We supply small drives to builders of mobile robots and light machines, who bolt them into their own frames. They need a stepper motor spur gearbox, delivered with its motor, that turns a wheel or hub directly and carries the wheel's side load, so that they need no outboard bearing. Wheels are 100 mm or more across. The drive runs both ways, in steps, in dry rooms.

Customers stock NEMA 23 motors and want to change one in the field without opening the greased gears. Some will add an encoder to the motor later. Their wheel hubs already exist, and so do their 24 V stepper drives.

| Item | Target or limit |
|---|---|
| Output torque | 6.2 N m rated, 7.6 N m peak |
| Top speed | 300 rpm |
| Side load | 445 N at the middle of the hub's key |
| Supply | 24 V, bipolar drive, 5 A a phase |
| Room, leads excluded | 225 mm along the output shaft, 140 mm wide, 100 mm high |
| Mass | 2.5 kg at most |
| Motor face | NEMA 23: pilot 38.1 mm, holes on a 47.14 mm square, shaft 6.35 mm across and 20.6 mm long |
| Customer's hub | bore 12.7 mm, 32 to 36 mm long, Woodruff key 405 centred 12 mm from the inner face, held by a 1/2-20 UNF nut |
| Mounting screws | 1/4-20 UNC |
| Volume | 200 a year |
| Factory cost | 300 USD with motor; special tooling 2,000 USD in all |

# The design

**How much gear a 57 mm motor needs**

I start with the motor, because it is bought and its face is fixed. NEMA 23 steppers come in a few lengths. One of 76.5 mm holds 2.3 N m. A common longer one, about 112 mm, would bring my drive to some 236 mm over its shaft ends, and the limit is 225. So I take the 2.3 N m motor, in its double-shaft form: the 15.4 mm rear shaft and two holes in the rear cap are there for the encoder.

Moving from full step to full step, a stepper carries 0.707 of its holding torque. With a mesh of 97% I need 6.2 / (0.707 × 2.3 × 0.97) = 3.9 to 1. One mesh can do that. A second would add two gears, a shaft and its bearings, which the cost aim won't bear. I choose 72 and 17 teeth, 4.24 to 1, which gives 6.7 N m. Going higher would hurt at the other end: 300 rpm already asks 1,270 rpm of the motor, where a stepper on 24 V is weak.

The room limits the tooth size. In module 1.25 the wheel would be 94 mm across, and with running clearance the 100 mm height leaves walls of 2 mm. In module 1 it is 75.1 mm, and a case 86.4 mm high has 4.7 mm walls. The tooth force is 6.2 N m / 36.9 mm = 168 N, or 183 N along the line of contact. Contact stress is 0.418 × √(183 × 206,000 × 0.356 / 6.35) = about 610 MPa on the 6.35 mm face, and 670 MPa at peak torque. Steel tempered to 30 HRC is commonly allowed about 800. Module 0.8 would reach 840 at peak, so module 1 it is. It also suits the metric hobs on our shelf, so no cutter goes on the tooling bill. Both gears are shifted outward, by 0.55 and 0.65, for centres of 45.6 mm. Tip clearance is 0.25 mm and backlash 0.08 mm.

**A side load on a short shaft**

The motor goes on the opposite side from the output. Folded back beside the output shaft, its body would stand only 17 mm from that axis, and no 100 mm wheel would clear it.

The wheel's 445 N acts 19 mm outside the middle of the front bearing. I put a half-inch bearing on each side of the gear, 21.9 mm apart between centres. The front one then takes 445 × (21.9 + 19) / 21.9 = 830 N, and 910 N if the peak mesh force lines up with it. That is a little over a third of the usual static rating for this size. With a dynamic rating near 5,100 N it lasts (5,100 / 910)³ = 176 million turns.

The 21.9 mm needs a boss, 7 mm high, on the 14 mm output plate. With the bearing inside a flat plate, the front load would rise to about 1,010 N, and the gear's hub would shrink to 6.9 mm, too short for its 12.7 mm key.

The shaft bends under the front bearing with 445 N × 19 mm = 8.4 N m, or 42 MPa on the 12.7 mm seat. The grinding groove and the end of the keyseat see about the same nominal stress. It reverses at every turn: with a notch factor of 2.5 it is 105 MPa, against the 180 or so that 303 endures. Stainless 303 yields near 240 MPa, cuts freely and needs no plating where the customer's hub slides on.

The front bearing locates the shaft both ways, its flange held between a step and a retaining ring. The rear one floats 0.3 mm short of its lip. A lock nut on the tail clamps both inner rings and the gear's hub against the shaft's shoulder. At 6 N m above its running torque it pulls about 6 / (0.2 × 7.94 mm) = 3.8 kN, or 114 MPa in the 6.5 mm relief behind the thread. Tightening adds twist to that, so I go no further and give the torque peaks to the key. It bears 56 MPa at rated torque and 69 at peak.

**Taking the motor off without opening the gears**

The cheapest layout puts the pinion on the motor's shaft. Then changing the motor pulls a gear out of the grease, and 183 N of mesh force hangs on a motor that is typically rated for some 75 N. So the pinion gets its own shaft, between a small bearing in the output plate and a flanged half-inch one in the motor plate. A bought Oldham coupling, 25.4 mm across and rated 4 N m, joins it to the motor, which can give 2.3. The coupling takes up 0.2 mm of offset; the clearances of the motor's pilot and the spacer's spigot add at most 0.07.

The half-inch bearing is larger than its load asks. Its 28.6 mm seat lets the coupling pass through as the case closes, so the pinion's hub can be clamped in the open. A 25.4 mm long spacer houses the coupling and carries the motor.

**Making 200 a year**

A die for a cast case would take the tooling budget many times over. The plates and spacer are milled from 6061-T6. The two plates weigh about 0.55 kg; in steel they would weigh 1.6 kg and put the drive over its limit. Each plate's bearing seats and dowel holes are cut from the joint side in one set-up, which keeps the gear centres true without special fixtures.

The wheel is turned in one piece with its hub from 42CrMo4 bar sold at 30 HRC, then broached and hobbed. It isn't hardened, so it needs no grinding afterwards. The pinion, whose teeth meet 4.2 times as often, is hardened, and its bearing seats are ground last.

The mounting threads lie in the long edges of the output plate. Over the wheel's centre only 4.7 mm of wall is left, so the holes sit 32.5 mm to either side, with a third beyond the pinion. They are repeated in the opposite edge, so the drive can hang or stand.

Screws, nuts, bearings, dowels, key and coupling are stock items. Eight loose leads leave the motor's rear cap and go to the customer's drive, paired so that each carries 2.5 A. No wire enters the gearbox.

**Closing it up**

The dowels, front bearing and retaining ring go into the output plate, then the output shaft from outside with a sleeve behind the inner ring. Key, wheel and rear bearing follow, then the pinion with its bearings, hub and coupling disc, and one fill of grade 0 grease. The motor plate, with the spacer already on it, comes down over the coupling. The dowels enter 3 mm before any bearing does. Six M5 screws close the case, and the lock nut is tightened through its opening.

The second coupling hub is clamped on the motor shaft against a 2.2 mm gauge. The motor is then turned by its rear shaft until the coupling engages, and four screws hold it. For a motor change only those four come out. Two pry slots in the joint open the case if the gears need attention.

**Against the brief**

- Rated torque: not yet shown. At low speed I calculate 6.7 N m, only 8% over the need, with the drag of seals and grease left out. I estimate that 6.2 N m lasts to about 100 rpm on 24 V; both are to be tested.
- Peak torque, 7.6 N m: missed in full steps, which give 6.7. In microsteps at a crawl it is 80% of the 9.4 N m at which the motor would slip, and is to be tested. Customers must be asked whether their drives microstep; if not, the ratio must rise to 4.9.
- Top speed, 300 rpm: to be tested, with an estimated 2 N m left there.
- Side load: missed on the teeth, met on shaft stress and the bearings' static load. It tilts the wheel by an estimated 1.5 mrad, so full torque and full side load together load one end of the teeth. That is not a duty for life. Before release the wheel's teeth must still be crowned, with the depth of the crown and its contact stress worked out for 1.5 mrad × 6.35 mm = 0.01 mm of lean across the face; above 800 MPa the wheel must be nitrided too, at extra cost. The model still has uncrowned wheel teeth.
- Supply: met; the motor is wound for 5 A a phase on 24 V.
- Room: met, 200.6 × 127 × 86.4 mm; 24 mm is left behind the rear shaft for an encoder.
- Mass: not yet shown. I estimate 2.3 kg, of which the motor is 1.06; a drive must be weighed against the 2.5.
- Motor face and motor change: met, with a 38.2 mm pilot bore, threads on the 47.14 mm square, a 6.35 mm coupling bore and 0.9 mm free beyond the shaft; a new motor needs its hub set on the gauge.
- Customer's hub: met. The shaft has 29 mm of plain seat beyond its shoulder, then 18.5 mm of thread. The keyseat is centred at 12 mm, and a 36 mm hub with its 7.9 mm nut takes 43.9 of the 47.5 mm.
- Mounting screws: met, tapped 10 mm deep.
- Volume, cost and tooling: not costed; quotes must be set against the 300 and 2,000 USD before release. The single mesh, stock hobs, milled plates and bought coupling serve them.

There is no brake, so the output can be turned back without current, and a robot on a ramp can roll into someone once its supply is cut. This stays open: instructions must still be written that say so, and the buyer must agree to a brake on any machine that can roll or drop.

There are two more limits. Lost steps go unnoticed until an encoder is fitted, which the buyer must be asked about too. The joint has no gasket, which suits dry rooms only.

design.py (build123d, millimetres) builds the pieces and their assembly, and ends with product, the parts list, where each made piece names the folder of its shop programs. Its other words: bodies: what moves as one, the first standing still; joins: how the copies of a body hold; joints: a tree, each at 0 in the pose drawn; flexible: thin and springy; couples: gears, screws, belts and cables; cables: drawn only; order: each copy with the way it comes from, and how far; show: about six seconds of the product at work; stands: false if it is held, hung or bolted down; mounted: what a wall, door or bench holds; carries: the load of its use; yearly: how many are made in a year; spec: the ratings, loads, sizes and flows of such a product; drives: what moves each axis; tools: tool points with their payload; tolerances: datums, sizes and fits that matter, by piece. Part 1 of 2:

FILE: design.py
"""Stepper motor spur gearbox: a NEMA 23 motor, a 72:17 spur pair and a half-inch output shaft.

Every piece is drawn with z along the shafts, rising toward the motor, x along the case and y upward.
A name that ends in _Z is a station on that z, counted from the joint of the two plates.
"""
import math

from build123d import *


INCH = 25.4
ON_BASE = (Align.CENTER, Align.CENTER, Align.MIN)

# Threads: major diameter, pitch
M3, M5 = (3.0, 0.5), (5.0, 0.8)
UNC_QUARTER = (INCH / 4, INCH / 20)
UNF_5_16 = (INCH * 5 / 16, INCH / 24)
UNF_HALF = (INCH / 2, INCH / 20)

# Sealed inch ball bearings: bore, outside, width, flange, its thickness, inner ring
R4 = (INCH / 4, INCH * 5 / 8, 4.98, 0, 0, 8.6)
R8 = (INCH / 2, INCH * 9 / 8, 7.94, 0, 0, 17.6)
FR8 = (*R8[:3], 31.1, 1.57, R8[5])
# All inner rings and the front bearing's outer ring are tight; the other outer rings slide, so closing the case loads no ball
SEAT_PRESS, NOSE_PRESS, HOUSING_PRESS, SEAT_PLAY = 0.009, 0.008, 0.015, 0.015
FRONT_SEAT = FR8[1] - HOUSING_PRESS
NOSE_SEAT, PINION_SEAT, REAR_SEAT = (size[1] + SEAT_PLAY for size in (R4, FR8, R8))
# ASME B27.7 internal retaining ring HO-125, behind the front bearing's flange
CLIP_BORE, CLIP_GROOVE_D, CLIP_GROOVE_W, CLIP_T, CLIP_PLAY = INCH * 5 / 4, 33.8, 1.42, 1.27, 0.05
CLIP_SECTION, CLIP_LUG, CLIP_GAP, CLIP_EYE = (3.15, 1.6), 4.6, 6.0, 2.0

# Spur gears, 72:17 at 20 degrees: contact ratio 1.37, tip clearance 0.25, backlash 0.08
PINION_TEETH, WHEEL_TEETH, PRESSURE_ANGLE = 17, 72, 20
WHEEL_FACE, PINION_FACE = INCH / 4, 7.0
RATIO = WHEEL_TEETH / PINION_TEETH
MODULE, PINION_SHIFT, WHEEL_SHIFT, TOOTH_THINNING = 1, 0.55, 0.65, 0.04
PINION_TIP, WHEEL_TIP, ROOT_R = 19.9, 75.1, 0.3
CENTRES = 45.6

# Case; x counts from the output axis
CASE_L, CASE_H, CASE_R = 127.0, 86.4, 0.8
CASE_LEFT = -46.3
CASE_RIGHT = CASE_LEFT + CASE_L
OUTPUT_PLATE_T, MOTOR_PLATE_T = 14.0, 11.8
BOSS_D, BOSS_L = 42.0, 7.0  # on the output face: it sets the output bearings 22 apart
EDGE_BREAK, LEAD_IN = 0.3, 0.4
CASE_SCREWS = [(x, side * y) for x, y in ((-38.8, 27.0), (23.6, 37.0), (73.0, 35.6)) for side in (1, -1)]
SCREW_CLEAR, COUNTERBORE_D, COUNTERBORE_DEPTH = 5.5, 9.6, 6.3
CASE_SCREW_L, MOTOR_SCREW_L, SPACER_SCREW_L = 16, 16, 12
SPACER_SCREW_WEB = 3.0  # under the heads of the spacer's screws, which enter from the gear room
NUT_OPENING_D = 22.2
M5_HEAD, M3_HEAD = (8.5, 5.0, 4.0), (5.5, 3.0, 2.5)  # across, high, hexagon
MOUNT_X = (-32.5, 32.5, 57.9)  # 1/4-20 UNC in the upper edge, and in the lower one
MOUNT_DRILL, MOUNT_SINK = 5.1, 7.6
MOUNT_THREAD, MOUNT_DEPTH = 10.0, 13.5
PRY_W, PRY_DEPTH, PRY_REACH, PRY_R, PRY_FROM_LEFT, PRY_FROM_RIGHT = 11.0, 1.3, 5.0, 3.0, 10.3, 17.0
PRY_SLOTS = [(CASE_LEFT + PRY_FROM_LEFT, 1), (CASE_RIGHT - PRY_FROM_RIGHT, -1)]  # x and edge
# The dowels enter the motor plate 3 before any bearing does; the second runs in a slot that points at the first
DOWELS = [(-41.0, -37.5), (75.0, 14.0)]
DOWEL_D, DOWEL_L, DOWEL_PRESS, DOWEL_SLIP, DOWEL_PROUD, DOWEL_SLOT = INCH / 8, INCH * 3 / 4, 3.15, 3.2, 9.3, 0.6
DOWEL_PRESS_DEPTH, DOWEL_SLIP_DEPTH = DOWEL_L - DOWEL_PROUD + 1, DOWEL_PROUD + 1
DOWEL_LINE = math.degrees(math.atan2(DOWELS[1][1] - DOWELS[0][1], DOWELS[1][0] - DOWELS[0][0]))
WHEEL_ROOM_D, PINION_ROOM_D, ROOM_BLEND = 77.0, 37.0, 4.0
REGISTER_D, REGISTER_DEPTH = 44.45, 1.8  # takes the spacer's spigot

# The stacks on both shafts; the front bearing locates the output shaft both ways, and the rear one floats
FLANGE_NUT_Z, REAR_FLOAT, PINION_FLOAT = 8.8, 0.3, 0.15
HUB_D, HUB_LAND_D, HUB_LAND = 20.0, R8[5], 0.4  # the wheel's hub bears on both inner rings
OUTPUT_FACE_Z = -OUTPUT_PLATE_T
BOSS_FACE_Z = OUTPUT_FACE_Z - BOSS_L
FRONT_BEARING_Z, REAR_BEARING_Z = BOSS_FACE_Z + FR8[2], FLANGE_NUT_Z - R8[2]
FLANGE_SEAT_Z, REAR_LIP_Z = FRONT_BEARING_Z - FR8[4], FLANGE_NUT_Z + REAR_FLOAT
CLIP_GROOVE_Z = FRONT_BEARING_Z + CLIP_T + CLIP_PLAY - CLIP_GROOVE_W
WHEEL_Z = REAR_BEARING_Z - HUB_LAND - WHEEL_FACE
HUB_L = WHEEL_Z - FRONT_BEARING_Z
PINION_Z, PINION_GAP = WHEEL_Z - (PINION_FACE - WHEEL_FACE) / 2, 0.6
NOSE_BEARING_Z, PINION_BEARING_Z = PINION_Z - PINION_GAP, PINION_Z + PINION_FACE + PINION_GAP
OUTPUT_FLOOR_Z, MOTOR_FLOOR_Z = NOSE_BEARING_Z, PINION_BEARING_Z + FR8[4] + PINION_FLOAT
NOSE_SEAT_Z, NOSE_RELIEF_Z, NOSE_RELIEF_D = NOSE_BEARING_Z - R4[2], -12.2, 13.0

# Output shaft
SHAFT_D, SHAFT_PLAY = INCH / 2, 0.02
SHAFT_TIP_Z, SHAFT_TAIL_Z = -71.5, 17.5  # two full threads of the tail stand out of the lock nut
SHOULDER_D, SHOULDER_T = 17.5, 3.0
SEAT_D = R8[0] + SEAT_PRESS  # ground to k5
SEAT_RUN_OUT_D, SEAT_RUN_OUT_W = SEAT_D - 0.4, 1.5  # a shallow groove at the shoulder, for the grinding wheel
TIP_THREAD, TIP_CHAMFER, TAIL_CHAMFER = 18.5, 0.8, 0.5
TAIL_RELIEF_W, TAIL_RELIEF_D = 1.6, 6.5
TAIL_RELIEF_Z = FLANGE_NUT_Z - TAIL_RELIEF_W
CENTRE_HOLE_D = 2.6  # in both ends
KEY_W, KEY_L, KEY_SINK = INCH / 8, INCH / 2, 1.8  # the wheel's 1/8 square key, ANSI B17.1
KEY_Z, KEYSEAT_L = (FRONT_BEARING_Z + REAR_BEARING_Z) / 2, KEY_L + 0.1
WHEEL_BORE, KEYWAY_TO = SHAFT_D, 7.9  # H7, tight on the bearings' k5 seat, with a keyway of the key's width
WOODRUFF_D, WOODRUFF_DEPTH, WOODRUFF_Z = INCH * 5 / 8, 4.6, -36.0  # ANSI Woodruff keyseat 405, for the user's hub
OUTPUT_ANGLE = 15
JAM_NUT, JAM_NUT_Z, JAM_NUT_ANGLE = (19.05, 7.9), -65.6, 45
FLANGE_NUT = (12.7, 6.0, 17.9, 1.2)  # a low lock nut: across flats, high, flange, its rim
NUT_DENT_AT, NUT_DENT_R, NUT_DENT_ANGLE = 5.2, 0.6, 60  # three dents in the crown pinch the thread and lock it

# Spacer
SPACER_W, SPACER_L, SPACER_R = 59.0, INCH, 3.0
SPIGOT_D, SPIGOT_L = REGISTER_D - 0.04, 1.6
SPACER_THREADS = (11.0, 13.0)  # M5, from the case and from the motor
PILOT_BORE = 38.2  # NEMA 23
MOTOR_Z = MOTOR_PLATE_T + SPACER_L

# Motor, counted from its flange face, which is NEMA 23
MOTOR_W, MOTOR_R, FLANGE_T = 57.0, 3.5, 4.8
BOLT_SQUARE = 47.14
PILOT_D, PILOT_L = 38.1, 1.6
MOTOR_SCREWS = [(x * BOLT_SQUARE / 2, y * BOLT_SQUARE / 2) for x, y in ((1, 1), (-1, 1), (-1, -1), (1, -1))]
FRONT_CAP_L, STACK_L, REAR_CAP_L = 10.0, 54.5, 12.0
MOTOR_L = FRONT_CAP_L + STACK_L + REAR_CAP_L
RELIEF_AT, RELIEF_R, RELIEF_EDGE_R = 19.0, 4.5, 1.8
LAMINATION_PITCH, LAMINATION_LINE = 1.0, 0.1  # the stack is one solid, with every second joint drawn as a line
FLANGE_HOLE = 5.1
TIE_AT, TIE_D, TIE_L, TIE_CORE, TIE_NOTCH = (16.0, 25.9), 3.0, 70.0, 2.6, (7.2, 3.0)
ENCODER_CIRCLE, ENCODER_HOLE, SHAFT_HOLE, CAP_SINK = 46.0, 2.5, 11.0, 0.2
MOTOR_SHAFT_D, REAR_SHAFT_L = INCH / 4, 15.4
FRONT_SHAFT_L, FLAT_DEPTH, FLAT_L = 20.6, 0.5, 16.0
GROMMET, GROMMET_NECK, GROMMET_HOLE = (15.6, 9.2), (12.6, 6.6), (7.8, 4.0)
GROMMET_LIP, GROMMET_AT = 1.6, 70.6
# The motor's inside
POLES, POLE_TEETH, ROTOR_TEETH = 8, 6, 50
ROTOR_D, AIR_GAP, YOKE_AT = 32.0, 0.1, 24.5
POLE_W, SHOE_T, SLOT_MOUTH, TOOTH_GAP = 4.6, 1.9, 1.6, 1.2
LINER_T, LINER_END, COIL_T, COIL_FROM, COIL_TO = 0.3, 0.8, 2.4, 18.6, 23.6
CUP_L, MAGNET_L, MAGNET_D, CUP_INSET = 12.4, 1.5, 28.0, 0.5
MOTOR_BEARING, MOTOR_BOSS_D, ROTOR_SPACER_L = (8.0, 22.0, 7.0, 22.0, 0, 12.5), 26.0, 2.5
WAVE_WASHER_L, CAP_FLOOR, FRONT_ROOM_L = 0.8, 2.2, 5.0
BOARD_AT, BOARD_T, PAD_X = 67.9, 0.8, (-21.0, -16.5)
STACK_END = FRONT_CAP_L + STACK_L
MOTOR_BEARINGS_AT = (FRONT_CAP_L + CUP_INSET - ROTOR_SPACER_L - MOTOR_BEARING[2], STACK_END - CUP_INSET + ROTOR_SPACER_L)
MAGNETS_AT = (FRONT_CAP_L + CUP_INSET + CUP_L, STACK_END - CUP_INSET - CUP_L - MAGNET_L)
# North cups lie outside, south cups inside and half a tooth on
CUPS_AT = [(MAGNETS_AT[0] - CUP_L, 0), (MAGNETS_AT[0] + MAGNET_L, 0.5), (MAGNETS_AT[1] - CUP_L, 0.5), (MAGNETS_AT[1] + MAGNET_L, 0)]
# Leads
LEAD_D, LEAD_PITCH, BARE_D, BARE_L = 1.7, 1.8, 1.0, 5.5

# Bought Oldham coupling, rated 4 N m: it takes up 0.2 of offset and 0.5 degrees between motor and pinion
COUPLING_D, COUPLING_L, COUPLING_HUB_L, COUPLING_HOLE = INCH, 25.0, 8.0, 10.5
TENON_W, TENON_H, DISC_GAP = INCH / 4, 4.2, 0.3
DISC_T = COUPLING_L - 2 * (COUPLING_HUB_L + DISC_GAP)
SLIT_W, SLIT_END_X = 0.8, -9.5
CLAMP_X, CLAMP_SEAT, CLAMP_CLEAR, CLAMP_COUNTERBORE = 8.6, 3.5, 3.4, 6.0
CLAMP_SCREW_L, SET_SCREW_L = 10, 8
HUB_GAUGE = 2.2  # from the motor's flange to the back of its hub
COUPLING_Z = MOTOR_Z - HUB_GAUGE - COUPLING_L

# Pinion shaft; the end of the motor shaft runs free in the hollow of its stub
NOSE_Z, STUB_END_Z = NOSE_SEAT_Z + 0.2, COUPLING_Z + COUPLING_HUB_L - EDGE_BREAK
NOSE_SHOULDER_D, REAR_SHOULDER_D = 8.6, 15.0
RUN_OUT_R = 0.5  # half-round grooves, where the ground seats meet their shoulders
RUN_OUTS = [((R4[0] + NOSE_PRESS) / 2, NOSE_BEARING_Z - RUN_OUT_R), ((FR8[0] + SEAT_PRESS) / 2, PINION_BEARING_Z + RUN_OUT_R)]
STUB_D, STUB_PLAY = 10.0, 0.01
STUB_FLAT_Z, STUB_FLAT_L = COUPLING_Z + COUPLING_HUB_L / 2, 3.4
HOLLOW_D, HOLLOW_DEPTH = 7.3, 2.0


def drill_point(d):
    """Length of the 118 degree point of a drill."""
    return d / 2 / math.tan(math.radians(59))


def lathe_section(points):
    """Half section (radius, z) of a round piece, ready to revolve about z."""
    with BuildSketch(Plane.XZ) as section:
        with BuildLine():
            Polyline(*points, close=True)
        make_face()
    return section.sketch


def gear_outline(teeth, shift, tip_d):
    """Involute teeth, topped at tip_d; one points along +x."""
    alpha = math.radians(PRESSURE_ANGLE)
    pitch = MODULE * teeth / 2
    base, tip, root = pitch * math.cos(alpha), tip_d / 2, pitch - MODULE * (1.25 - shift)
    thickness = MODULE * (math.pi / 2 + 2 * shift * math.tan(alpha)) - TOOTH_THINNING

    def half_angle(r):
        roll = math.acos(min(base / r, 1))
        return thickness / (2 * pitch) + math.tan(alpha) - alpha - math.tan(roll) + roll

    def polar(r, angle):
        return r * math.cos(angle), r * math.sin(angle)

    start, step = max(base, root + ROOT_R), 2 * math.pi / teeth
    flank = [start + (tip - start) * k / 4 for k in range(5)]
    foot = half_angle(start) + ROOT_R / root
    blend = (root + 0.3 * ROOT_R, half_angle(start) + 0.3 * ROOT_R / root)
    with BuildLine(mode=Mode.PRIVATE) as tooth:
        for side in (-1, 1):
            ThreePointArc(polar(root, side * foot), polar(blend[0], side * blend[1]), polar(start, side * half_angle(start)))
            Spline(*[polar(r, side * half_angle(r)) for r in flank])
        ThreePointArc(polar(tip, -half_angle(tip)), polar(tip, 0), polar(tip, half_angle(tip)))
        ThreePointArc(polar(root, foot), polar(root, step / 2), polar(root, step - foot))
    with BuildSketch() as outline:
        add(Face(Wire([edge.rotate(Axis.Z, k * 360 / teeth) for k in range(teeth) for edge in tooth.edges()])))
    return outline.sketch


def case_outline():
    with BuildSketch() as outline:
        with Locations((CASE_LEFT + CASE_L / 2, 0)):
            RectangleRounded(CASE_L, CASE_H, CASE_R)
    return outline.sketch


def gear_room():
    """The pocket for wheel, pinion and grease"""
    with BuildSketch() as room:
        Circle(WHEEL_ROOM_D / 2)
        with Locations((CENTRES, 0)):
            Circle(PINION_ROOM_D / 2)
        fillet([v for v in room.vertices() if abs(v.Y) > 1], ROOM_BLEND)
    return room.sketch


def rims(part, z, diameters):
    """The round edges of these diameters that lie at height z."""
    return [e for e in part.edges().filter_by(GeomType.CIRCLE) if abs(e.arc_center.Z - z) < 1e-6 and any(abs(2 * e.radius - d) < 1e-6 for d in diameters)]


def make_output_plate():
    with BuildPart() as plate:
        extrude(case_outline(), -OUTPUT_PLATE_T)
        chamfer(plate.edges().filter_by(Plane.XY), EDGE_BREAK)
        with Locations((0, 0, BOSS_FACE_Z)):
            Cylinder(BOSS_D / 2, BOSS_L, align=ON_BASE)
        extrude(gear_room(), OUTPUT_FLOOR_Z, mode=Mode.SUBTRACT)
        CounterBoreHole(FRONT_SEAT / 2, CLIP_BORE / 2, -FLANGE_SEAT_Z)
        with Locations((0, 0, CLIP_GROOVE_Z)):
            Cylinder(CLIP_GROOVE_D / 2, CLIP_GROOVE_W, align=ON_BASE, mode=Mode.SUBTRACT)
        with Locations((CENTRES, 0)):
            CounterBoreHole(NOSE_RELIEF_D / 2, NOSE_SEAT / 2, -NOSE_SEAT_Z, -NOSE_RELIEF_Z)
        with Locations(*CASE_SCREWS):
            Hole(M5[0] / 2)
        with Locations(*DOWELS):
            Hole(DOWEL_PRESS / 2, DOWEL_PRESS_DEPTH)
        chamfer(rims(plate, OUTPUT_FLOOR_Z, (CLIP_BORE, NOSE_SEAT)) + rims(plate, FLANGE_SEAT_Z, (FRONT_SEAT,)) + rims(plate, BOSS_FACE_Z, (FRONT_SEAT, BOSS_D)), LEAD_IN)
        chamfer(rims(plate, 0, (DOWEL_PRESS,)), EDGE_BREAK)
        edge_holes = [Plane((x, side * CASE_H / 2, -OUTPUT_PLATE_T / 2), z_dir=(0, side, 0)) for x in MOUNT_X for side in (1, -1)]
        with Locations(*edge_holes):
            CounterSinkHole(UNC_QUARTER[0] / 2, MOUNT_SINK / 2, MOUNT_THREAD, 90)
            Hole(MOUNT_DRILL / 2, MOUNT_DEPTH)
    return plate.part


def make_motor_plate():
    with BuildPart() as plate:
        extrude(case_outline(), MOTOR_PLATE_T)
        chamfer(plate.edges().filter_by(Plane.XY), EDGE_BREAK)
        extrude(gear_room(), MOTOR_FLOOR_Z, mode=Mode.SUBTRACT)
        with BuildSketch():
            with Locations(*[(x, side * CASE_H / 2) for x, side in PRY_SLOTS]):
                RectangleRounded(PRY_W, 2 * PRY_REACH, PRY_R)
        extrude(amount=PRY_DEPTH, mode=Mode.SUBTRACT)
        with Locations(DOWELS[0]):
            Hole(DOWEL_SLIP / 2, DOWEL_SLIP_DEPTH)
        with BuildSketch():
            with Locations(DOWELS[1]):
                SlotCenterToCenter(DOWEL_SLOT, DOWEL_SLIP, rotation=DOWEL_LINE)
        extrude(amount=DOWEL_SLIP_DEPTH, mode=Mode.SUBTRACT)
        Hole(REAR_SEAT / 2, REAR_LIP_Z)
        with Locations(*[(CENTRES + x, y) for x, y in MOTOR_SCREWS]):
            Hole(COUNTERBORE_D / 2, MOTOR_PLATE_T - SPACER_SCREW_WEB)
            Hole(SCREW_CLEAR / 2)
        with Locations((0, 0, MOTOR_PLATE_T)):
            Hole(NUT_OPENING_D / 2)
            with Locations(*CASE_SCREWS):
                CounterBoreHole(SCREW_CLEAR / 2, COUNTERBORE_D / 2, COUNTERBORE_DEPTH)
            with Locations((CENTRES, 0)):
                CounterBoreHole(PINION_SEAT / 2, REGISTER_D / 2, REGISTER_DEPTH)
        chamfer(rims(plate, MOTOR_FLOOR_Z, (REAR_SEAT, PINION_SEAT)) + rims(plate, MOTOR_PLATE_T, (REGISTER_D,)), LEAD_IN)
        chamfer([e for e in plate.edges().group_by(Axis.Z)[0] if any((e.center() - Vector(at)).length < DOWEL_SLIP for at in DOWELS)], EDGE_BREAK)
    return plate.part


def spacer_outline():
    with BuildSketch() as outline:
        RectangleRounded(SPACER_W, SPACER_W, SPACER_R)
    return outline.sketch


def make_spacer():
    with BuildPart() as spacer:
        extrude(spacer_outline(), SPACER_L)
        chamfer(spacer.edges().filter_by(Plane.XY), EDGE_BREAK)
        with BuildSketch():
            Circle(SPIGOT_D / 2)
        extrude(amount=-SPIGOT_L)
        Hole(PILOT_BORE / 2)
        with Locations(*MOTOR_SCREWS):
            Hole((M5[0] - M5[1]) / 2)
            Hole(M5[0] / 2, SPACER_THREADS[0])
            with Locations((0, 0, SPACER_L)):
                Hole(M5[0] / 2, SPACER_THREADS[1])
        chamfer(rims(spacer, -SPIGOT_L, (SPIGOT_D,)) + rims(spacer, SPACER_L, (PILOT_BORE,)), LEAD_IN)
    return spacer.part


def output_tip_profile():
    """Radius and z from the tip to the shoulder: the 1/2-20 thread and the seat of the user's hub."""
    crest, slide, shoulder, back = UNF_HALF[0] / 2, (SHAFT_D - SHAFT_PLAY) / 2, SHOULDER_D / 2, BOSS_FACE_Z - SHOULDER_T
    return [
        (crest - TIP_CHAMFER, SHAFT_TIP_Z), (slide, SHAFT_TIP_Z + TIP_CHAMFER), (slide, back),
        (shoulder - EDGE_BREAK, back), (shoulder, back + EDGE_BREAK), (shoulder, BOSS_FACE_Z),
    ]


def output_tail_profile():
    """Radius and z from the shoulder to the tail: one seat for both bearings and the wheel, then the 5/16-24 thread"""
    seat, crest = SEAT_D / 2, UNF_5_16[0] / 2
    return [
        (SHOULDER_D / 2, BOSS_FACE_Z), (seat, BOSS_FACE_Z),
        (seat, TAIL_RELIEF_Z - LEAD_IN), (seat - LEAD_IN, TAIL_RELIEF_Z), (crest, TAIL_RELIEF_Z),
        (crest, SHAFT_TAIL_Z - TAIL_CHAMFER), (crest - TAIL_CHAMFER, SHAFT_TAIL_Z),
    ]


def make_output_shaft():
    centre, cone = CENTRE_HOLE_D / 2, CENTRE_HOLE_D / 2 / math.tan(math.radians(30))
    with BuildPart() as shaft:
        revolve(lathe_section([
            (0, SHAFT_TIP_Z + cone), (centre, SHAFT_TIP_Z), *output_tip_profile(), *output_tail_profile()[1:], (centre, SHAFT_TAIL_Z), (0, SHAFT_TAIL_Z - cone)]), Axis.Z)
        with BuildSketch(Plane.XY.offset(TAIL_RELIEF_Z)):
            Circle(SHAFT_D / 2)
            Circle(TAIL_RELIEF_D / 2, mode=Mode.SUBTRACT)
        extrude(amount=TAIL_RELIEF_W, mode=Mode.SUBTRACT)
        with BuildSketch(Plane.XZ) as run_out:
            with Locations((SEAT_RUN_OUT_D / 2, BOSS_FACE_Z)):
                Rectangle(2 * RUN_OUT_R, SEAT_RUN_OUT_W, align=(Align.MIN, Align.MIN))
            fillet(run_out.vertices().group_by(Axis.Y)[-1].sort_by(Axis.X)[0], RUN_OUT_R)
        revolve(axis=Axis.Z, mode=Mode.SUBTRACT)
        fillet(rims(shaft, BOSS_FACE_Z, (SEAT_RUN_OUT_D,)), RUN_OUT_R)
        with BuildSketch(Plane.YZ):
            with Locations((SHAFT_D / 2 - WOODRUFF_DEPTH + WOODRUFF_D / 2, WOODRUFF_Z)):
                Circle(WOODRUFF_D / 2)
        extrude(amount=KEY_W / 2, both=True, mode=Mode.SUBTRACT)
        # The wheel's keyseat has straight flanks for the key's whole length
        with BuildSketch(Plane.YZ.offset(SHAFT_D / 2 - KEY_SINK)):
            with Locations((0, KEY_Z)):
                SlotCenterToCenter(KEYSEAT_L, KEY_W, rotation=90)
        extrude(amount=KEY_W, mode=Mode.SUBTRACT)
    return shaft.part


def wheel_hub_profile():
    """Radius and z of the hub, from its end to the front of the teeth; the cone clears the bearing's seal."""
    land, hub = HUB_LAND_D / 2, HUB_D / 2
    return [(land, -HUB_L), (hub, hub - land - HUB_L), (hub, 0)]


def make_wheel():
    with BuildPart() as wheel:
        extrude(gear_outline(WHEEL_TEETH, WHEEL_SHIFT, WHEEL_TIP), WHEEL_FACE)
        revolve(lathe_section([(0, -HUB_L), *wheel_hub_profile(), (0, 0)]), Axis.Z)
        with Locations((0, 0, WHEEL_FACE)):
            Cylinder(HUB_LAND_D / 2, HUB_LAND, align=ON_BASE)
        Hole(WHEEL_BORE / 2)
        chamfer(rims(wheel, -HUB_L, (WHEEL_BORE,)) + rims(wheel, WHEEL_FACE + HUB_LAND, (WHEEL_BORE,)), EDGE_BREAK)
        with BuildSketch(Plane.XY.offset(-HUB_L)):
            Rectangle(KEYWAY_TO, KEY_W, align=(Align.MIN, Align.CENTER))
        extrude(amount=HUB_L + WHEEL_FACE + HUB_LAND, mode=Mode.SUBTRACT)
    return wheel.part


def pinion_shaft_profile(gear_d):
    """Radius and z from the nose to the stub, with the gear as a plain disc; the coupling's hub stops on the end of the bearing seat."""
    nose, seat, stub = (R4[0] + NOSE_PRESS) / 2, (FR8[0] + SEAT_PRESS) / 2, (STUB_D - STUB_PLAY) / 2
    return [
        (nose - LEAD_IN, NOSE_Z), (nose, NOSE_Z + LEAD_IN), (nose, NOSE_BEARING_Z),
        (NOSE_SHOULDER_D / 2, NOSE_BEARING_Z), (NOSE_SHOULDER_D / 2, PINION_Z), (gear_d / 2, PINION_Z),
        (gear_d / 2, PINION_Z + PINION_FACE), (REAR_SHOULDER_D / 2, PINION_Z + PINION_FACE), (REAR_SHOULDER_D / 2, PINION_BEARING_Z),
        (seat, PINION_BEARING_Z), (seat, COUPLING_Z - LEAD_IN), (seat - LEAD_IN, COUPLING_Z), (stub, COUPLING_Z),
        (stub, STUB_END_Z - EDGE_BREAK), (stub - EDGE_BREAK, STUB_END_Z),
    ]


def make_pinion_shaft():
    with BuildPart() as shaft:
        revolve(lathe_section([(0, NOSE_Z), *pinion_shaft_profile(REAR_SHOULDER_D + LEAD_IN), (0, STUB_END_Z)]), Axis.Z)
        with BuildSketch(Plane.XZ):
            with Locations(*RUN_OUTS):
                Circle(RUN_OUT_R)
        revolve(axis=Axis.Z, mode=Mode.SUBTRACT)
        extrude(Plane.XY.offset(PINION_Z) * gear_outline(PINION_TEETH, PINION_SHIFT, PINION_TIP), PINION_FACE)
        with Locations((0, 0, STUB_END_Z)):
            Hole(HOLLOW_D / 2, HOLLOW_DEPTH)
        with Locations((STUB_D / 2, 0, STUB_FLAT_Z)):
            Box(2 * FLAT_DEPTH, STUB_D, STUB_FLAT_L, mode=Mode.SUBTRACT)
    return shaft.part


def make_ring(bore, outside, length):
    with BuildPart() as ring:
        Cylinder(outside / 2, length, align=ON_BASE)
        Hole(bore / 2)
    return ring.part


# Bought standard parts

def make_outer_ring(bore, outside, width, flange, flange_t, inner):
    """Stands on z = 0, on its flange if it has one; the seals are drawn in one with it, and the balls left out"""
    r, seal, lip, sunk = outside / 2, outside / 2 - (outside - bore) / 8, inner / 2 + 0.05, 0.3
    rim = [(flange / 2, 0), (flange / 2, flange_t), (r, flange_t)] if flange_t else [(r, 0)]
    with BuildPart() as ring:
        revolve(lathe_section([(lip, sunk), (seal, sunk), (seal, 0), *rim, (r, width - sunk), (r - sunk, width), (seal, width), (seal, width - sunk), (lip, width - sunk)]), Axis.Z)
    return ring.part


def make_inner_ring(bore, outside, width, flange, flange_t, inner):
    with BuildPart() as ring:
        Cylinder(inner / 2, width, align=ON_BASE)
        Hole(bore / 2)
        chamfer(rims(ring, 0, (bore,)) + rims(ring, width, (bore,)), LEAD_IN)
    return ring.part


def make_cap_screw(d, length, head):
    """ISO 4762 socket head cap screw."""
    across, high, hexagon = head
    with BuildPart() as screw:
        Cylinder(across / 2, high, align=ON_BASE)
        fillet(rims(screw, high, (across,)), across / 14)
        with Locations((0, 0, -length)):
            Cylinder(d / 2, length, align=ON_BASE)
        chamfer(rims(screw, -length, (d,)), d / 10)
        with BuildSketch(Plane.XY.offset(high)):
            RegularPolygon(hexagon / 2, 6, major_radius=False)
        extrude(amount=-0.6 * high, mode=Mode.SUBTRACT)
    return screw.part


def make_set_screw():
    with BuildPart() as screw:
        with Locations((0, 0, -SET_SCREW_L)):
            Cylinder(M3[0] / 2, SET_SCREW_L, align=ON_BASE)
        chamfer(rims(screw, -SET_SCREW_L, M3[:1]), LEAD_IN)
        with BuildSketch():
            RegularPolygon(0.75, 6, major_radius=False)
        extrude(amount=-2, mode=Mode.SUBTRACT)
    return screw.part


def make_jam_nut():
    flats, high = JAM_NUT
    bore, crown = UNF_HALF[0] / 2, 1.6
    with BuildPart() as nut:
        with BuildSketch() as hexagon:
            RegularPolygon(flats / 2, 6, major_radius=False)
            fillet(hexagon.vertices(), 1.5)
        extrude(amount=high)
        face, out = flats / 2 - 0.7, flats / 2 + 1.6
        revolve(lathe_section([(bore + LEAD_IN, 0), (face, 0), (out, crown), (out, high - crown), (face, high), (bore + LEAD_IN, high), (bore, high - LEAD_IN), (bore, LEAD_IN)]), Axis.Z, mode=Mode.INTERSECT)
    return nut.part


def make_flange_nut():
    flats, high, flange, rim = FLANGE_NUT
    bore, crown = UNF_5_16[0] / 2, 0.9
    with BuildPart() as nut:
        with BuildSketch() as hexagon:
            RegularPolygon(flats / 2, 6, major_radius=False)
            fillet(hexagon.vertices(), 0.8)
        extrude(amount=high)
        face, out = flats / 2 - 0.3, flats / 2 + 1.3
        revolve(lathe_section([(bore, rim), (out, rim), (out, high - crown), (face, high), (bore + LEAD_IN, high), (bore, high - LEAD_IN)]), Axis.Z, mode=Mode.INTERSECT)
        revolve(lathe_section([(bore, 0), (flange / 2, 0), (flange / 2, rim), (face, 2 * rim), (bore, 2 * rim)]), Axis.Z)
        with Locations((0, 0, high)):
            with PolarLocations(NUT_DENT_AT, 3, NUT_DENT_ANGLE):
                Cone(0, NUT_DENT_R, NUT_DENT_R, align=(Align.CENTER, Align.CENTER, Align.MAX), mode=Mode.SUBTRACT)
    return nut.part


def make_dowel():
    with BuildPart() as dowel:
        Cylinder(DOWEL_D / 2, DOWEL_L, align=ON_BASE)
        chamfer(dowel.edges().filter_by(GeomType.CIRCLE), EDGE_BREAK)
    return dowel.part


def make_key():
    with BuildPart() as key:
        Box(KEY_W, KEY_W, KEY_L, align=(Align.MIN, Align.CENTER, Align.CENTER))
    return key.part


def make_retaining_ring():
    """As it lies in its groove, with the lugs toward -x."""
    r, (thick, thin) = CLIP_GROOVE_D / 2, CLIP_SECTION
    eyes = [(CLIP_LUG / 2 - r + 0.5, side * (CLIP_GAP + CLIP_LUG) / 2) for side in (1, -1)]
    with BuildPart() as ring:
        with BuildSketch():
            Circle(r)
            with Locations(((thin - thick) / 2, 0)):
                Circle(r - (thick + thin) / 2, mode=Mode.SUBTRACT)
            with Locations(*eyes):
                SlotOverall(1.3 * CLIP_LUG, CLIP_LUG)
                Circle(CLIP_EYE / 2, mode=Mode.SUBTRACT)
            Circle(r, mode=Mode.INTERSECT)
            Rectangle(r, CLIP_GAP, align=(Align.MAX, Align.CENTER), mode=Mode.SUBTRACT)
        extrude(amount=CLIP_T)
    return ring.part


def make_coupling_hub(bore):
    """Stands on its back, with the tenon along y; clamp screw and set screw enter from -y."""
    with BuildPart() as hub:
        Cylinder(COUPLING_D / 2, COUPLING_HUB_L, align=ON_BASE)
        with BuildSketch(Plane.YZ):
            with Locations((0, COUPLING_HUB_L)):
                Rectangle(COUPLING_D, TENON_H, align=(Align.CENTER, Align.MIN))
        tenon = extrude(amount=TENON_W / 2, both=True, mode=Mode.PRIVATE)
        add(tenon.chamfer(LEAD_IN, None, tenon.edges().filter_by(Axis.Y).group_by(Axis.Z)[-1]))
        Cylinder(COUPLING_D / 2, 2 * COUPLING_L, mode=Mode.INTERSECT)
        with Locations((0, 0, COUPLING_HUB_L + TENON_H)):
            CounterBoreHole(bore / 2, COUPLING_HOLE / 2, TENON_H)
        chamfer(rims(hub, 0, (bore, COUPLING_D)), EDGE_BREAK)
        with Locations((SLIT_END_X, 0)):
            Box(COUPLING_D, SLIT_W, COUPLING_HUB_L, align=(Align.MIN, Align.CENTER, Align.MIN), mode=Mode.SUBTRACT)
        for x, d, start, length in ((CLAMP_X, M3[0], 0, -COUPLING_D), (CLAMP_X, CLAMP_CLEAR, 0, COUPLING_D), (CLAMP_X, CLAMP_COUNTERBORE, CLAMP_SEAT, COUPLING_D), (0, M3[0], 0, COUPLING_D)):
            with BuildSketch(Plane.XZ.offset(start)):
                with Locations((x, COUPLING_HUB_L / 2)):
                    Circle(d / 2)
            extrude(amount=length, mode=Mode.SUBTRACT)
    return hub.part


def make_coupling_disc():
    """A slot in each face, at right angles, a light push fit on the tenons."""
    with BuildPart() as disc:
        Cylinder(COUPLING_D / 2, DISC_T)
        Hole(COUPLING_HOLE / 2)
        Box(COUPLING_L + 1, TENON_W, TENON_H, align=(Align.CENTER, Align.CENTER, Align.MAX), mode=Mode.SUBTRACT)
        Box(TENON_W, COUPLING_L + 1, TENON_H, align=ON_BASE, mode=Mode.SUBTRACT)
    return disc.part


# The bought motor, part by part

def motor_outline():
    """The body's square, with its corners relieved for the mounting screws."""
    with BuildSketch() as outline:
        Rectangle(MOTOR_W, MOTOR_W)
        with GridLocations(MOTOR_W, MOTOR_W, 2, 2):
            RectangleRounded(MOTOR_W - 2 * RELIEF_AT, MOTOR_W - 2 * RELIEF_AT, RELIEF_R, mode=Mode.SUBTRACT)
        fillet([v for v in outline.vertices() if max(abs(v.X), abs(v.Y)) > MOTOR_W / 2 - 0.01], RELIEF_EDGE_R)
    return outline.sketch


def winding_room():
    """What the caps leave free round their bearing bosses"""
    with BuildSketch() as room:
        RegularPolygon(YOKE_AT, POLES, major_radius=False, rotation=180 / POLES)
        Circle(MOTOR_BOSS_D / 2, mode=Mode.SUBTRACT)
    return room.sketch


def stator_slots(inset=0.0):
    """The eight slots between the poles"""
    with BuildSketch() as slots:
        RegularPolygon(YOKE_AT - inset, POLES, major_radius=False, rotation=180 / POLES)
        Circle(ROTOR_D / 2 + AIR_GAP + SHOE_T + inset, mode=Mode.SUBTRACT)
        with PolarLocations(YOKE_AT / 2, POLES):
            Rectangle(YOKE_AT + 1, POLE_W + 2 * inset, mode=Mode.SUBTRACT)
    return slots.sketch


def tie_places():
    x, y = TIE_AT
    return [(x, y), (-y, x), (-x, -y), (y, -x)]


def make_motor_front_cap():
    seat = MOTOR_BEARINGS_AT[0]
    with BuildPart() as cap:
        with BuildSketch():
            RectangleRounded(MOTOR_W, MOTOR_W, MOTOR_R)
        extrude(amount=FLANGE_T)
        extrude(motor_outline(), FRONT_CAP_L)
        with BuildSketch():
            Circle(PILOT_D / 2)
        extrude(amount=-PILOT_L)
        chamfer(rims(cap, -PILOT_L, (PILOT_D,)), EDGE_BREAK)
        with BuildSketch():
            with PolarLocations(0, 4):
                with Locations((TIE_AT[0], TIE_AT[1] + TIE_NOTCH[0] / 2)):
                    SlotOverall(2 * TIE_NOTCH[0], TIE_NOTCH[0], rotation=90)
        extrude(amount=TIE_NOTCH[1], mode=Mode.SUBTRACT)
        extrude(Plane.XY.offset(FRONT_CAP_L) * winding_room(), -FRONT_ROOM_L, mode=Mode.SUBTRACT)
        with Locations((0, 0, FRONT_CAP_L)):
            CounterBoreHole(SHAFT_HOLE / 2, MOTOR_BEARING[1] / 2, FRONT_CAP_L - seat)
            Hole(MOTOR_BEARING[1] / 2 - 2, FRONT_CAP_L - seat + 0.5)
            with Locations(*MOTOR_SCREWS):
                Hole(FLANGE_HOLE / 2)
            with Locations(*tie_places()):
                Hole(TIE_D / 2 + 0.1)
    return cap.part


def make_motor_stator():
    bore, tooth = ROTOR_D / 2 + AIR_GAP, 360 / ROTOR_TEETH
    with BuildPart() as stack:
        with BuildSketch():
            add(motor_outline())
            add(stator_slots(), mode=Mode.SUBTRACT)
            Circle(bore, mode=Mode.SUBTRACT)
            with PolarLocations(bore + SHOE_T / 2, POLES, 180 / POLES):
                Rectangle(2 * SHOE_T, SLOT_MOUTH, mode=Mode.SUBTRACT)
            with PolarLocations(0, POLES):
                with PolarLocations(bore, POLE_TEETH - 1, -tooth * (POLE_TEETH - 2) / 2, tooth * (POLE_TEETH - 1)):
                    Circle(TOOTH_GAP / 2, mode=Mode.SUBTRACT)
            with Locations(*tie_places()):
                Circle(TIE_D / 2 + 0.1, mode=Mode.SUBTRACT)
        extrude(amount=STACK_L)
        # The lines between the laminations run all round, through the relieved corners
        with BuildSketch(Plane.XZ):
            with Locations((MOTOR_W / 2, 0)):
                Polygon((-LAMINATION_LINE, 0), (LAMINATION_LINE, -0.4 * LAMINATION_PITCH), (LAMINATION_LINE, 0.4 * LAMINATION_PITCH), align=None)
        line = sweep(path=motor_outline().wire(), mode=Mode.PRIVATE)
        count = int(STACK_L / LAMINATION_PITCH)
        with Locations(*[(0, 0, STACK_L / 2 + (k - (count - 1) / 2) * LAMINATION_PITCH) for k in range(count)]):
            add(line, mode=Mode.SUBTRACT)
    return stack.part


def make_motor_insulator():
    """Lines the slots to the middle of the stack and covers the ends of the poles"""
    shoe = ROTOR_D / 2 + AIR_GAP + SHOE_T
    with BuildPart() as insulator:
        with BuildSketch():
            RegularPolygon(YOKE_AT, POLES, major_radius=False, rotation=180 / POLES)
            Circle(shoe - 1, mode=Mode.SUBTRACT)
        extrude(amount=LINER_END + COIL_T + 0.2)
        with BuildSketch(Plane.XY.offset(LINER_END)):
            RegularPolygon(COIL_TO + 0.1, POLES, major_radius=False, rotation=180 / POLES)
            Circle(shoe + LINER_T, mode=Mode.SUBTRACT)
        extrude(amount=2 * COIL_T, mode=Mode.SUBTRACT)
        extrude(stator_slots(), 0.5 - STACK_L / 2, dir=(0, 0, 1))
        extrude(Plane.XY.offset(LINER_END) * stator_slots(LINER_T), -STACK_L, dir=(0, 0, 1), mode=Mode.SUBTRACT)
    return insulator.part


def make_motor_coil():
    """One pole's two-strand winding"""
    wide, long = POLE_W + 2 * LINER_T, STACK_L + 2 * LINER_END
    with BuildPart() as coil:
        with BuildSketch(Plane.YZ.offset(COIL_FROM)):
            RectangleRounded(wide + 2 * COIL_T, long + 2 * COIL_T, COIL_T)
            Rectangle(wide, long, mode=Mode.SUBTRACT)
        extrude(amount=COIL_TO - COIL_FROM)
    return coil.part


def make_motor_rear_cap():
    with BuildPart() as cap:
        extrude(motor_outline(), REAR_CAP_L)
        fillet(cap.edges().group_by(Axis.Z)[-1], 0.5)
        extrude(winding_room(), REAR_CAP_L - CAP_FLOOR, mode=Mode.SUBTRACT)
        Hole(MOTOR_BEARING[1] / 2, REAR_CAP_L - CAP_FLOOR)
        Hole(SHAFT_HOLE / 2)
        with Locations(*tie_places()):
            Hole(TIE_D / 2, TIE_NOTCH[1] + TIE_L - FRONT_CAP_L - STACK_L)
            Hole(TIE_CORE / 2)
        with Locations((0, ENCODER_CIRCLE / 2), (0, -ENCODER_CIRCLE / 2)):
            Hole(ENCODER_HOLE / 2)
        chamfer(rims(cap, REAR_CAP_L, (TIE_CORE, ENCODER_HOLE)), CAP_SINK)
        with BuildSketch(Plane.YZ.offset(-MOTOR_W / 2)):
            with Locations((0, GROMMET_AT - FRONT_CAP_L - STACK_L)):
                SlotOverall(*GROMMET_NECK)
        extrude(amount=MOTOR_W / 2 - YOKE_AT, mode=Mode.SUBTRACT)
    return cap.part


def make_motor_grommet():
    with BuildPart() as grommet:
        with BuildSketch(Plane.YZ):
            SlotOverall(*GROMMET)
        extrude(amount=-GROMMET_LIP)
        fillet(grommet.edges().group_by(Axis.X)[0], GROMMET_LIP * 0.7)
        with BuildSketch(Plane.YZ):
            SlotOverall(*GROMMET_NECK)
        extrude(amount=MOTOR_W / 2 - YOKE_AT)
        with BuildSketch(Plane.YZ):
            RectangleRounded(*GROMMET_HOLE, LEAD_D / 2)
        extrude(amount=MOTOR_W, both=True, mode=Mode.SUBTRACT)
    return grommet.part


def lead_place(k):
    """Across and along the motor, where lead k of eight lies in the grommet: two rows of four."""
    return (1.5 - k // 2) * LEAD_PITCH, GROMMET_AT + (k % 2 - 0.5) * LEAD_PITCH


def board_outline():
    with BuildSketch() as outline:
        RegularPolygon(YOKE_AT - 0.2, POLES, major_radius=False, rotation=180 / POLES)
        Circle(MOTOR_BOSS_D / 2 + 0.2, mode=Mode.SUBTRACT)
    return outline.sketch


def make_motor_board():
    """Joins the coil ends to the leads, each on a solder post"""
    with BuildPart() as board:
        extrude(board_outline(), BOARD_T)
        for k in range(8):
            across, along = lead_place(k)
            with Locations((PAD_X[k % 2] + LEAD_D / 2, across)):
                Box(LEAD_D, LEAD_D - 0.3, along - BOARD_AT + LEAD_D / 2, align=ON_BASE)
    return board.part


def make_motor_sheet():
    with BuildPart() as sheet:
        extrude(board_outline(), 0.3)
    return sheet.part


def make_motor_tie_screw():
    with BuildPart() as screw:
        Cylinder(2.7, 2.2, align=ON_BASE)
        fillet(rims(screw, 2.2, (5.4,)), 1.2)
        with Locations((0, 0, -TIE_L)):
            Cylinder(TIE_D / 2, TIE_L, align=ON_BASE)
        with BuildSketch(Plane.XY.offset(2.2)):
            Rectangle(2.8, 0.7)
            Rectangle(0.7, 2.8)
        extrude(amount=-1.4, mode=Mode.SUBTRACT)
    return screw.part


def make_motor_shaft():
    r, body, front, rear = MOTOR_SHAFT_D / 2, MOTOR_BEARING[0] / 2, -FRONT_SHAFT_L, MOTOR_L + REAR_SHAFT_L
    with BuildPart() as shaft:
        revolve(lathe_section([
            (0, front), (r - LEAD_IN, front), (r, front + LEAD_IN), (r, 0), (body, 0), (body, MOTOR_L - CAP_FLOOR), (r, MOTOR_L - CAP_FLOOR),
            (r, rear - CAP_SINK), (r - CAP_SINK, rear), (1, rear), (0, rear - 1.7)]), Axis.Z)
        with Locations((0, -r, front)):
            Box(MOTOR_SHAFT_D, 2 * FLAT_DEPTH, FLAT_L, align=ON_BASE, mode=Mode.SUBTRACT)
    return shaft.part


def make_motor_rotor_cup():
    with BuildPart() as cup:
        with BuildSketch():
            Circle(ROTOR_D / 2)
            with PolarLocations(ROTOR_D / 2, ROTOR_TEETH):
                Circle(TOOTH_GAP / 2, mode=Mode.SUBTRACT)
            Circle(MOTOR_BEARING[0] / 2, mode=Mode.SUBTRACT)
        extrude(amount=CUP_L)
    return cup.part


def make_motor_wave_washer():
    """Pressed between the rear cap and the outer ring"""
    outside, inside, strip = MOTOR_BEARING[1] / 2 - 0.1, MOTOR_BEARING[1] / 2 - 2.4, 0.25
    with BuildPart() as washer:
        with BuildSketch(Plane.XZ):
            with BuildLine():
                wave = [(-outside - 1, 0), (-7, 0), (-3, WAVE_WASHER_L - strip), (3, WAVE_WASHER_L - strip), (7, 0), (outside + 1, 0)]
                Polyline(*wave, *[(x, z + strip) for x, z in wave[::-1]], close=True)
            make_face()
        extrude(amount=outside + 1, both=True)
        Cylinder(outside, 2 * WAVE_WASHER_L + 1, mode=Mode.INTERSECT)
        Hole(inside)
    return washer.part


# Places in the product: the shafts lie along y, with the motor toward -y

AXIS_HEIGHT = CASE_H / 2
CASE = Location(Plane((0, 0, AXIS_HEIGHT), x_dir=(1, 0, 0), z_dir=(0, -1, 0)))
OUTPUT = CASE * Rot(0, 0, OUTPUT_ANGLE)
INPUT = CASE * Pos(CENTRES, 0, 0)
MOTOR = INPUT * Pos(0, 0, MOTOR_Z)
FLIP, DOWN = Rot(180, 0, 0), Rot(90, 0, 0)
# The coupling's hubs, each with the diameter of its shaft; the set screws face the flats
HUBS = [(INPUT * Pos(0, 0, COUPLING_Z) * Rot(0, 0, 90), STUB_D), (INPUT * Pos(0, 0, COUPLING_Z + COUPLING_L) * Rot(0, 180, 0), MOTOR_SHAFT_D)]


def point(place, x=0.0, y=0.0, z=0.0):
    return [round(v, 2) for v in (place * Pos(x, y, z)).position]

if __name__ == "__main__":
    case_screw, motor_screw, spacer_screw = (make_cap_screw(M5[0], length, M5_HEAD) for length in (CASE_SCREW_L, MOTOR_SCREW_L, SPACER_SCREW_L))
    dowel, coil, insulator, tie_screw, cup = make_dowel(), make_motor_coil(), make_motor_insulator(), make_motor_tie_screw(), make_motor_rotor_cup()
    magnet, rotor_spacer = make_ring(MOTOR_BEARING[0], MAGNET_D, MAGNET_L), make_ring(MOTOR_BEARING[0], 11.5, ROTOR_SPACER_L)
    clamp_screw, set_screw = make_cap_screw(M3[0], CLAMP_SCREW_L, M3_HEAD), make_set_screw()
    flanged_places = (CASE * Pos(0, 0, FRONT_BEARING_Z) * FLIP, INPUT * Pos(0, 0, PINION_BEARING_Z))
    flanged_outer, flanged_inner = make_outer_ring(*FR8), make_inner_ring(*FR8)
    motor_outer, motor_inner = make_outer_ring(*MOTOR_BEARING), make_inner_ring(*MOTOR_BEARING)
    assembly = Compound(children=[
        CASE * make_output_plate(),  # Output plate-1
        CASE * make_motor_plate(),  # Motor plate-1
        *[CASE * Pos(x, y, DOWEL_PROUD - DOWEL_L) * dowel for x, y in DOWELS],  # Dowel
        *[CASE * Pos(x, y, MOTOR_PLATE_T - COUNTERBORE_DEPTH) * case_screw for x, y in CASE_SCREWS],  # Case screw
        *[place * flanged_outer for place in flanged_places],  # FR8 outer ring
        *[place * flanged_inner for place in flanged_places],  # FR8 inner ring
        CASE * Pos(0, 0, FRONT_BEARING_Z) * make_retaining_ring(),  # Retaining ring-1
        CASE * Pos(0, 0, REAR_BEARING_Z) * make_outer_ring(*R8),  # R8 outer ring-1
        CASE * Pos(0, 0, REAR_BEARING_Z) * make_inner_ring(*R8),  # R8 inner ring-1
        INPUT * Pos(0, 0, NOSE_BEARING_Z) * FLIP * make_outer_ring(*R4),  # R4 outer ring-1
        INPUT * Pos(0, 0, NOSE_BEARING_Z) * FLIP * make_inner_ring(*R4),  # R4 inner ring-1
        OUTPUT * make_output_shaft(),  # Output shaft-1
        OUTPUT * Pos(SHAFT_D / 2 - KEY_SINK, 0, KEY_Z) * make_key(),  # Key-1
        OUTPUT * Pos(0, 0, WHEEL_Z) * make_wheel(),  # Wheel-1
        OUTPUT * Pos(0, 0, FLANGE_NUT_Z) * make_flange_nut(),  # Flange nut-1
        CASE * Pos(0, 0, JAM_NUT_Z) * Rot(0, 0, JAM_NUT_ANGLE) * make_jam_nut(),  # Jam nut-1
        INPUT * make_pinion_shaft(),  # Pinion shaft-1
        HUBS[0][0] * make_coupling_hub(STUB_D),  # Pinion hub-1
        INPUT * Pos(0, 0, COUPLING_Z + COUPLING_L / 2) * make_coupling_disc(),  # Coupling disc-1
        HUBS[1][0] * make_coupling_hub(MOTOR_SHAFT_D),  # Motor hub-1
        *[hub * Pos(CLAMP_X, -CLAMP_SEAT, COUPLING_HUB_L / 2) * DOWN * clamp_screw for hub, _ in HUBS],  # Hub screw
        *[hub * Pos(0, FLAT_DEPTH - d / 2 - SET_SCREW_L, COUPLING_HUB_L / 2) * DOWN * set_screw for hub, d in HUBS],  # Set screw
        INPUT * Pos(0, 0, MOTOR_PLATE_T) * make_spacer(),  # Spacer-1
        *[INPUT * Pos(x, y, MOTOR_PLATE_T - SPACER_SCREW_WEB) * FLIP * spacer_screw for x, y in MOTOR_SCREWS],  # Spacer screw
        *[MOTOR * Pos(x, y, FLANGE_T) * motor_screw for x, y in MOTOR_SCREWS],  # Motor screw
        MOTOR * make_motor_front_cap(),  # Motor front cap-1
        MOTOR * Pos(0, 0, FRONT_CAP_L) * make_motor_stator(),  # Motor stator-1
        MOTOR * Pos(0, 0, STACK_END) * make_motor_rear_cap(),  # Motor rear cap-1
        *[MOTOR * place * insulator for place in (Pos(0, 0, FRONT_CAP_L) * FLIP, Pos(0, 0, STACK_END))],  # Motor insulator
        *[MOTOR * Pos(0, 0, FRONT_CAP_L + STACK_L / 2) * Rot(0, 0, k * 360 / POLES) * coil for k in range(POLES)],  # Motor coil
        *[MOTOR * Pos(x, y, TIE_NOTCH[1]) * FLIP * tie_screw for x, y in tie_places()],  # Motor tie screw
        MOTOR * Pos(0, 0, BOARD_AT) * make_motor_board(),  # Motor junction board-1
        MOTOR * Pos(0, 0, MOTOR_L - CAP_FLOOR - 0.3) * make_motor_sheet(),  # Motor insulating sheet-1
        MOTOR * Pos(-MOTOR_W / 2, 0, GROMMET_AT) * make_motor_grommet(),  # Motor grommet-1
        MOTOR * Pos(0, 0, MOTOR_L - CAP_FLOOR - WAVE_WASHER_L) * make_motor_wave_washer(),  # Motor wave washer-1
        *[MOTOR * Pos(0, 0, z) * motor_outer for z in MOTOR_BEARINGS_AT],  # Motor bearing outer ring
        *[MOTOR * Pos(0, 0, z) * motor_inner for z in MOTOR_BEARINGS_AT],  # Motor bearing inner ring
        MOTOR * make_motor_shaft(),  # Motor shaft-1
        *[MOTOR * Pos(0, 0, z) * Rot(0, 0, on * 360 / ROTOR_TEETH) * cup for z, on in CUPS_AT],  # Motor rotor cup
        *[MOTOR * Pos(0, 0, z) * magnet for z in MAGNETS_AT],  # Motor magnet
        *[MOTOR * Pos(0, 0, z) * rotor_spacer for z in (MOTOR_BEARINGS_AT[0] + MOTOR_BEARING[2], STACK_END - CUP_INSET)],  # Motor rotor spacer
    ])


# The eight leads are tied into a hank beside the motor: a loop to each side, then a turn round its waist.
HANK = Pos(-8.3, -74, 52) * Rot(0, 0, -38) * Rot(38, 0, 0)
LEFT_LOOP, RIGHT_LOOP, WAIST_AT = (-9, 2.5), (13.5, 1.5), -1.5
LEADS = [  # colour, left and right loop radius, layer, place and radius of the turn, loose end; the stripes are left off
    ("white", 8.6, 10.4, 0.9, (3.0, 10.5), [(7, -12, 3), (19, -12, 5), (31, -10, 8)]),  # with a black stripe
    ("red", 7.1, 8.6, 0.9, (-0.6, 10.5), [(3, -12, 2), (14, -14, -1), (25, -9, 2)]),
    ("white", 5.8, 7.2, 0.9, (2.2, 8.7), [(7, -10, -1), (22, -6, -4), (29, 3, 6), (36, 10, 15)]),  # with a yellow stripe
    ("white", 8.4, 9.8, -0.9, (-4.2, 10.5), [(0, -11, 8), (8, -16, 8), (17, -14, 9), (26, -11, 9)]),  # with an orange stripe
    ("black", 6.6, 8.0, -0.9, (1.2, 10.5), [(5, -12, 1), (19, -6, -7), (26, 4, 2), (33, 10, 12)]),
    ("white", 5.8, 7.6, -2.7, (0.4, 8.7), [(6, -9, 5), (14, -5, 7), (16, 4, 8), (14, 11, 8)]),  # with a red stripe
    ("orange", 6.0, 6.4, 2.7, (-1.4, 8.7), [(4, -10, -1), (24, -8, -2), (32, 3, 10), (40, 10, 18)]),
    ("yellow", 7.8, 8.2, 2.7, (-2.4, 10.5), [(2, -10, 8), (10, -14, 7), (17, -12, 7), (25, -8, 7)]),
]


def lead_way(k):
    """Points and headings of lead k, from its solder post to the end of its insulation."""
    _, left, right, layer, (turn, radius), loose = LEADS[k]
    across, along = lead_place(k)
    (lx, ly), (rx, ry) = LEFT_LOOP, RIGHT_LOOP
    inside = [((x, across, along), (-1, 0, 0)) for x in (PAD_X[k % 2], -MOTOR_W / 2 - GROMMET_LIP)]
    hank = [
        ((23, across - 15, k % 2 * LEAD_PITCH - 2), (-1, 0, -0.2)), ((8, across / 2 - 11, layer - 4), (-1, 0.5, 0.1)),
        ((lx, ly - left, layer), (-1, 0.15, 0.1)), ((lx - left, ly, layer), (0, 1, 0)), ((lx, ly + left, layer), (1, 0, 0)),
        ((1, left - 1.5, layer), (1, 0, 0)),
        ((rx, ry + right, layer), (1, 0, 0)), ((rx + right, ry, layer), (0, -1, 0)), ((rx, ry - right, layer), (-1, 0, 0)),
        ((turn + 1, WAIST_AT, 2 - radius), (-0.2, 1, -0.3)), ((turn, WAIST_AT + radius, 0), (0, 0, 1)), ((turn, WAIST_AT, radius - 2), (0, -1, 0)),
    ]
    ends = [hank[-1][0], *loose, loose[-1]]
    hank += [(here, Vector(after) - Vector(before)) for before, here, after in zip(ends, ends[1:], ends[2:])]
    axes = [Axis(at, heading).located(place) for place, way in ((MOTOR, inside), (HANK, hank)) for at, heading in way]
    return [(axis.position, axis.direction) for axis in axes]


def lead_cables():
    cables = []
    for k, (colour, *_) in enumerate(LEADS):
        way = lead_way(k)
        end, heading = way[-1]
        for d, finish, points in ((LEAD_D, f"{colour} plastic", way), (BARE_D, "tin", [way[-1], (end + heading * BARE_L, heading)])):
            cables.append({"d": d, "finish": finish, "through": [["case", list(at), list(to)] for at, to in points]})
    return cables


def copies(name, count):
    return [f"{name}-{k + 1}" for k in range(count)]


def thread(size, male, start, end):
    return {"male": male, "d": size[0], "pitch": size[1], "from": list(start), "to": list(end)}


def bearing_rings(name, size, outer_grams, inner_grams, clearance="CN"):
    return {f"{name} {ring} ring": {"bought": f"sealed ball bearing {name}-2RS {clearance} {size[0]:.3f} x {size[1]:.3f} x {size[2]}", "material": "bearing steel 100Cr6", "finish": finish, "grams": grams}
            for ring, finish, grams in (("outer", "blackened steel", outer_grams), ("inner", "steel", inner_grams))}


def coupling_hub(bore, grams):
    r, z = COUPLING_D / 2, COUPLING_HUB_L / 2
    return {"bought": f"Oldham coupling hub {COUPLING_D:g} mm, 4 N m, slit clamp and set screw, bore {bore:g}", "material": "aluminium 7075-T6", "finish": "aluminium", "grams": grams,
            "threads": [thread(M3, False, (CLAMP_X, SLIT_W / 2, z), (CLAMP_X, math.sqrt(r ** 2 - CLAMP_X ** 2), z)), thread(M3, False, (0, -r, z), (0, -bore / 2, z))]}


STEPPER = "hybrid stepper motor NEMA 23, 57 x 76, 1.8 deg, 2.3 N m holding, 8 leads, 5 A 24 V, double shaft"
MOTOR_FIXED = {  # copies, material, finish, grams each
    "Motor front cap": (1, "aluminium A380", "aluminium", 50),
    "Motor stator": (1, "electrical steel M400-50A", "black paint", 520),
    "Motor rear cap": (1, "aluminium A380", "aluminium", 45),
    "Motor insulator": (2, "PA6", "white plastic", 4),
    "Motor coil": (POLES, "copper", "copper", 10),
    "Motor tie screw": (4, "bolt steel 23MnB4", "blackened steel", 4),
    "Motor junction board": (1, "FR4", "green plastic", 2),
    "Motor insulating sheet": (1, "PET", "white plastic", 0.5),
    "Motor grommet": (1, "rubber NBR", "black rubber", 0.5),
    "Motor wave washer": (1, "spring steel", "blackened steel", 0.3),
    "Motor bearing outer ring": (2, "bearing steel 100Cr6", "blackened steel", 8),
}
MOTOR_TURNING = {
    "Motor shaft": (1, "stainless steel 303", "stainless steel", 39),
    "Motor rotor cup": (4, "electrical steel M400-50A", "steel", 66),
    "Motor magnet": (2, "neodymium", "nickel", 6),
    "Motor rotor spacer": (2, "PA6", "white plastic", 0.2),
    "Motor bearing inner ring": (2, "bearing steel 100Cr6", "steel", 4),
}
MOTOR_FIXED_COPIES, MOTOR_TURNING_COPIES = ([c for name, (count, *_) in parts.items() for c in copies(name, count)] for parts in (MOTOR_FIXED, MOTOR_TURNING))
FROM_MOTOR, FROM_OUTPUT, FROM_BELOW = [0, -1, 0], [0, 1, 0], [0, 0, -1]
# From full step to full step the motor carries 0.707 of its 2.3 N m, which is 6.7 N m at the output after a mesh of 97%; at rest the output holds 9.7.
# The peak is for microstepping at a crawl. On 24 V the rated torque lasts to 100 rpm at the output; 3.5 N m are left at 200, and 2 at the top speed of 300.
RATED_TORQUE, PEAK_TORQUE, TOP_SPEED, SIDE_LOAD = 6.2, 7.6, 1800, 445
LOAD_POINT = point(CASE, z=WOODRUFF_Z)
FROM_KEYSEAT, FROM_RIGHT = list(Axis.X.located(OUTPUT).direction), [1, 0, 0]

product = {
    "name": "Stepper motor spur gearbox, NEMA 23, 72:17",
    "yearly": 200,
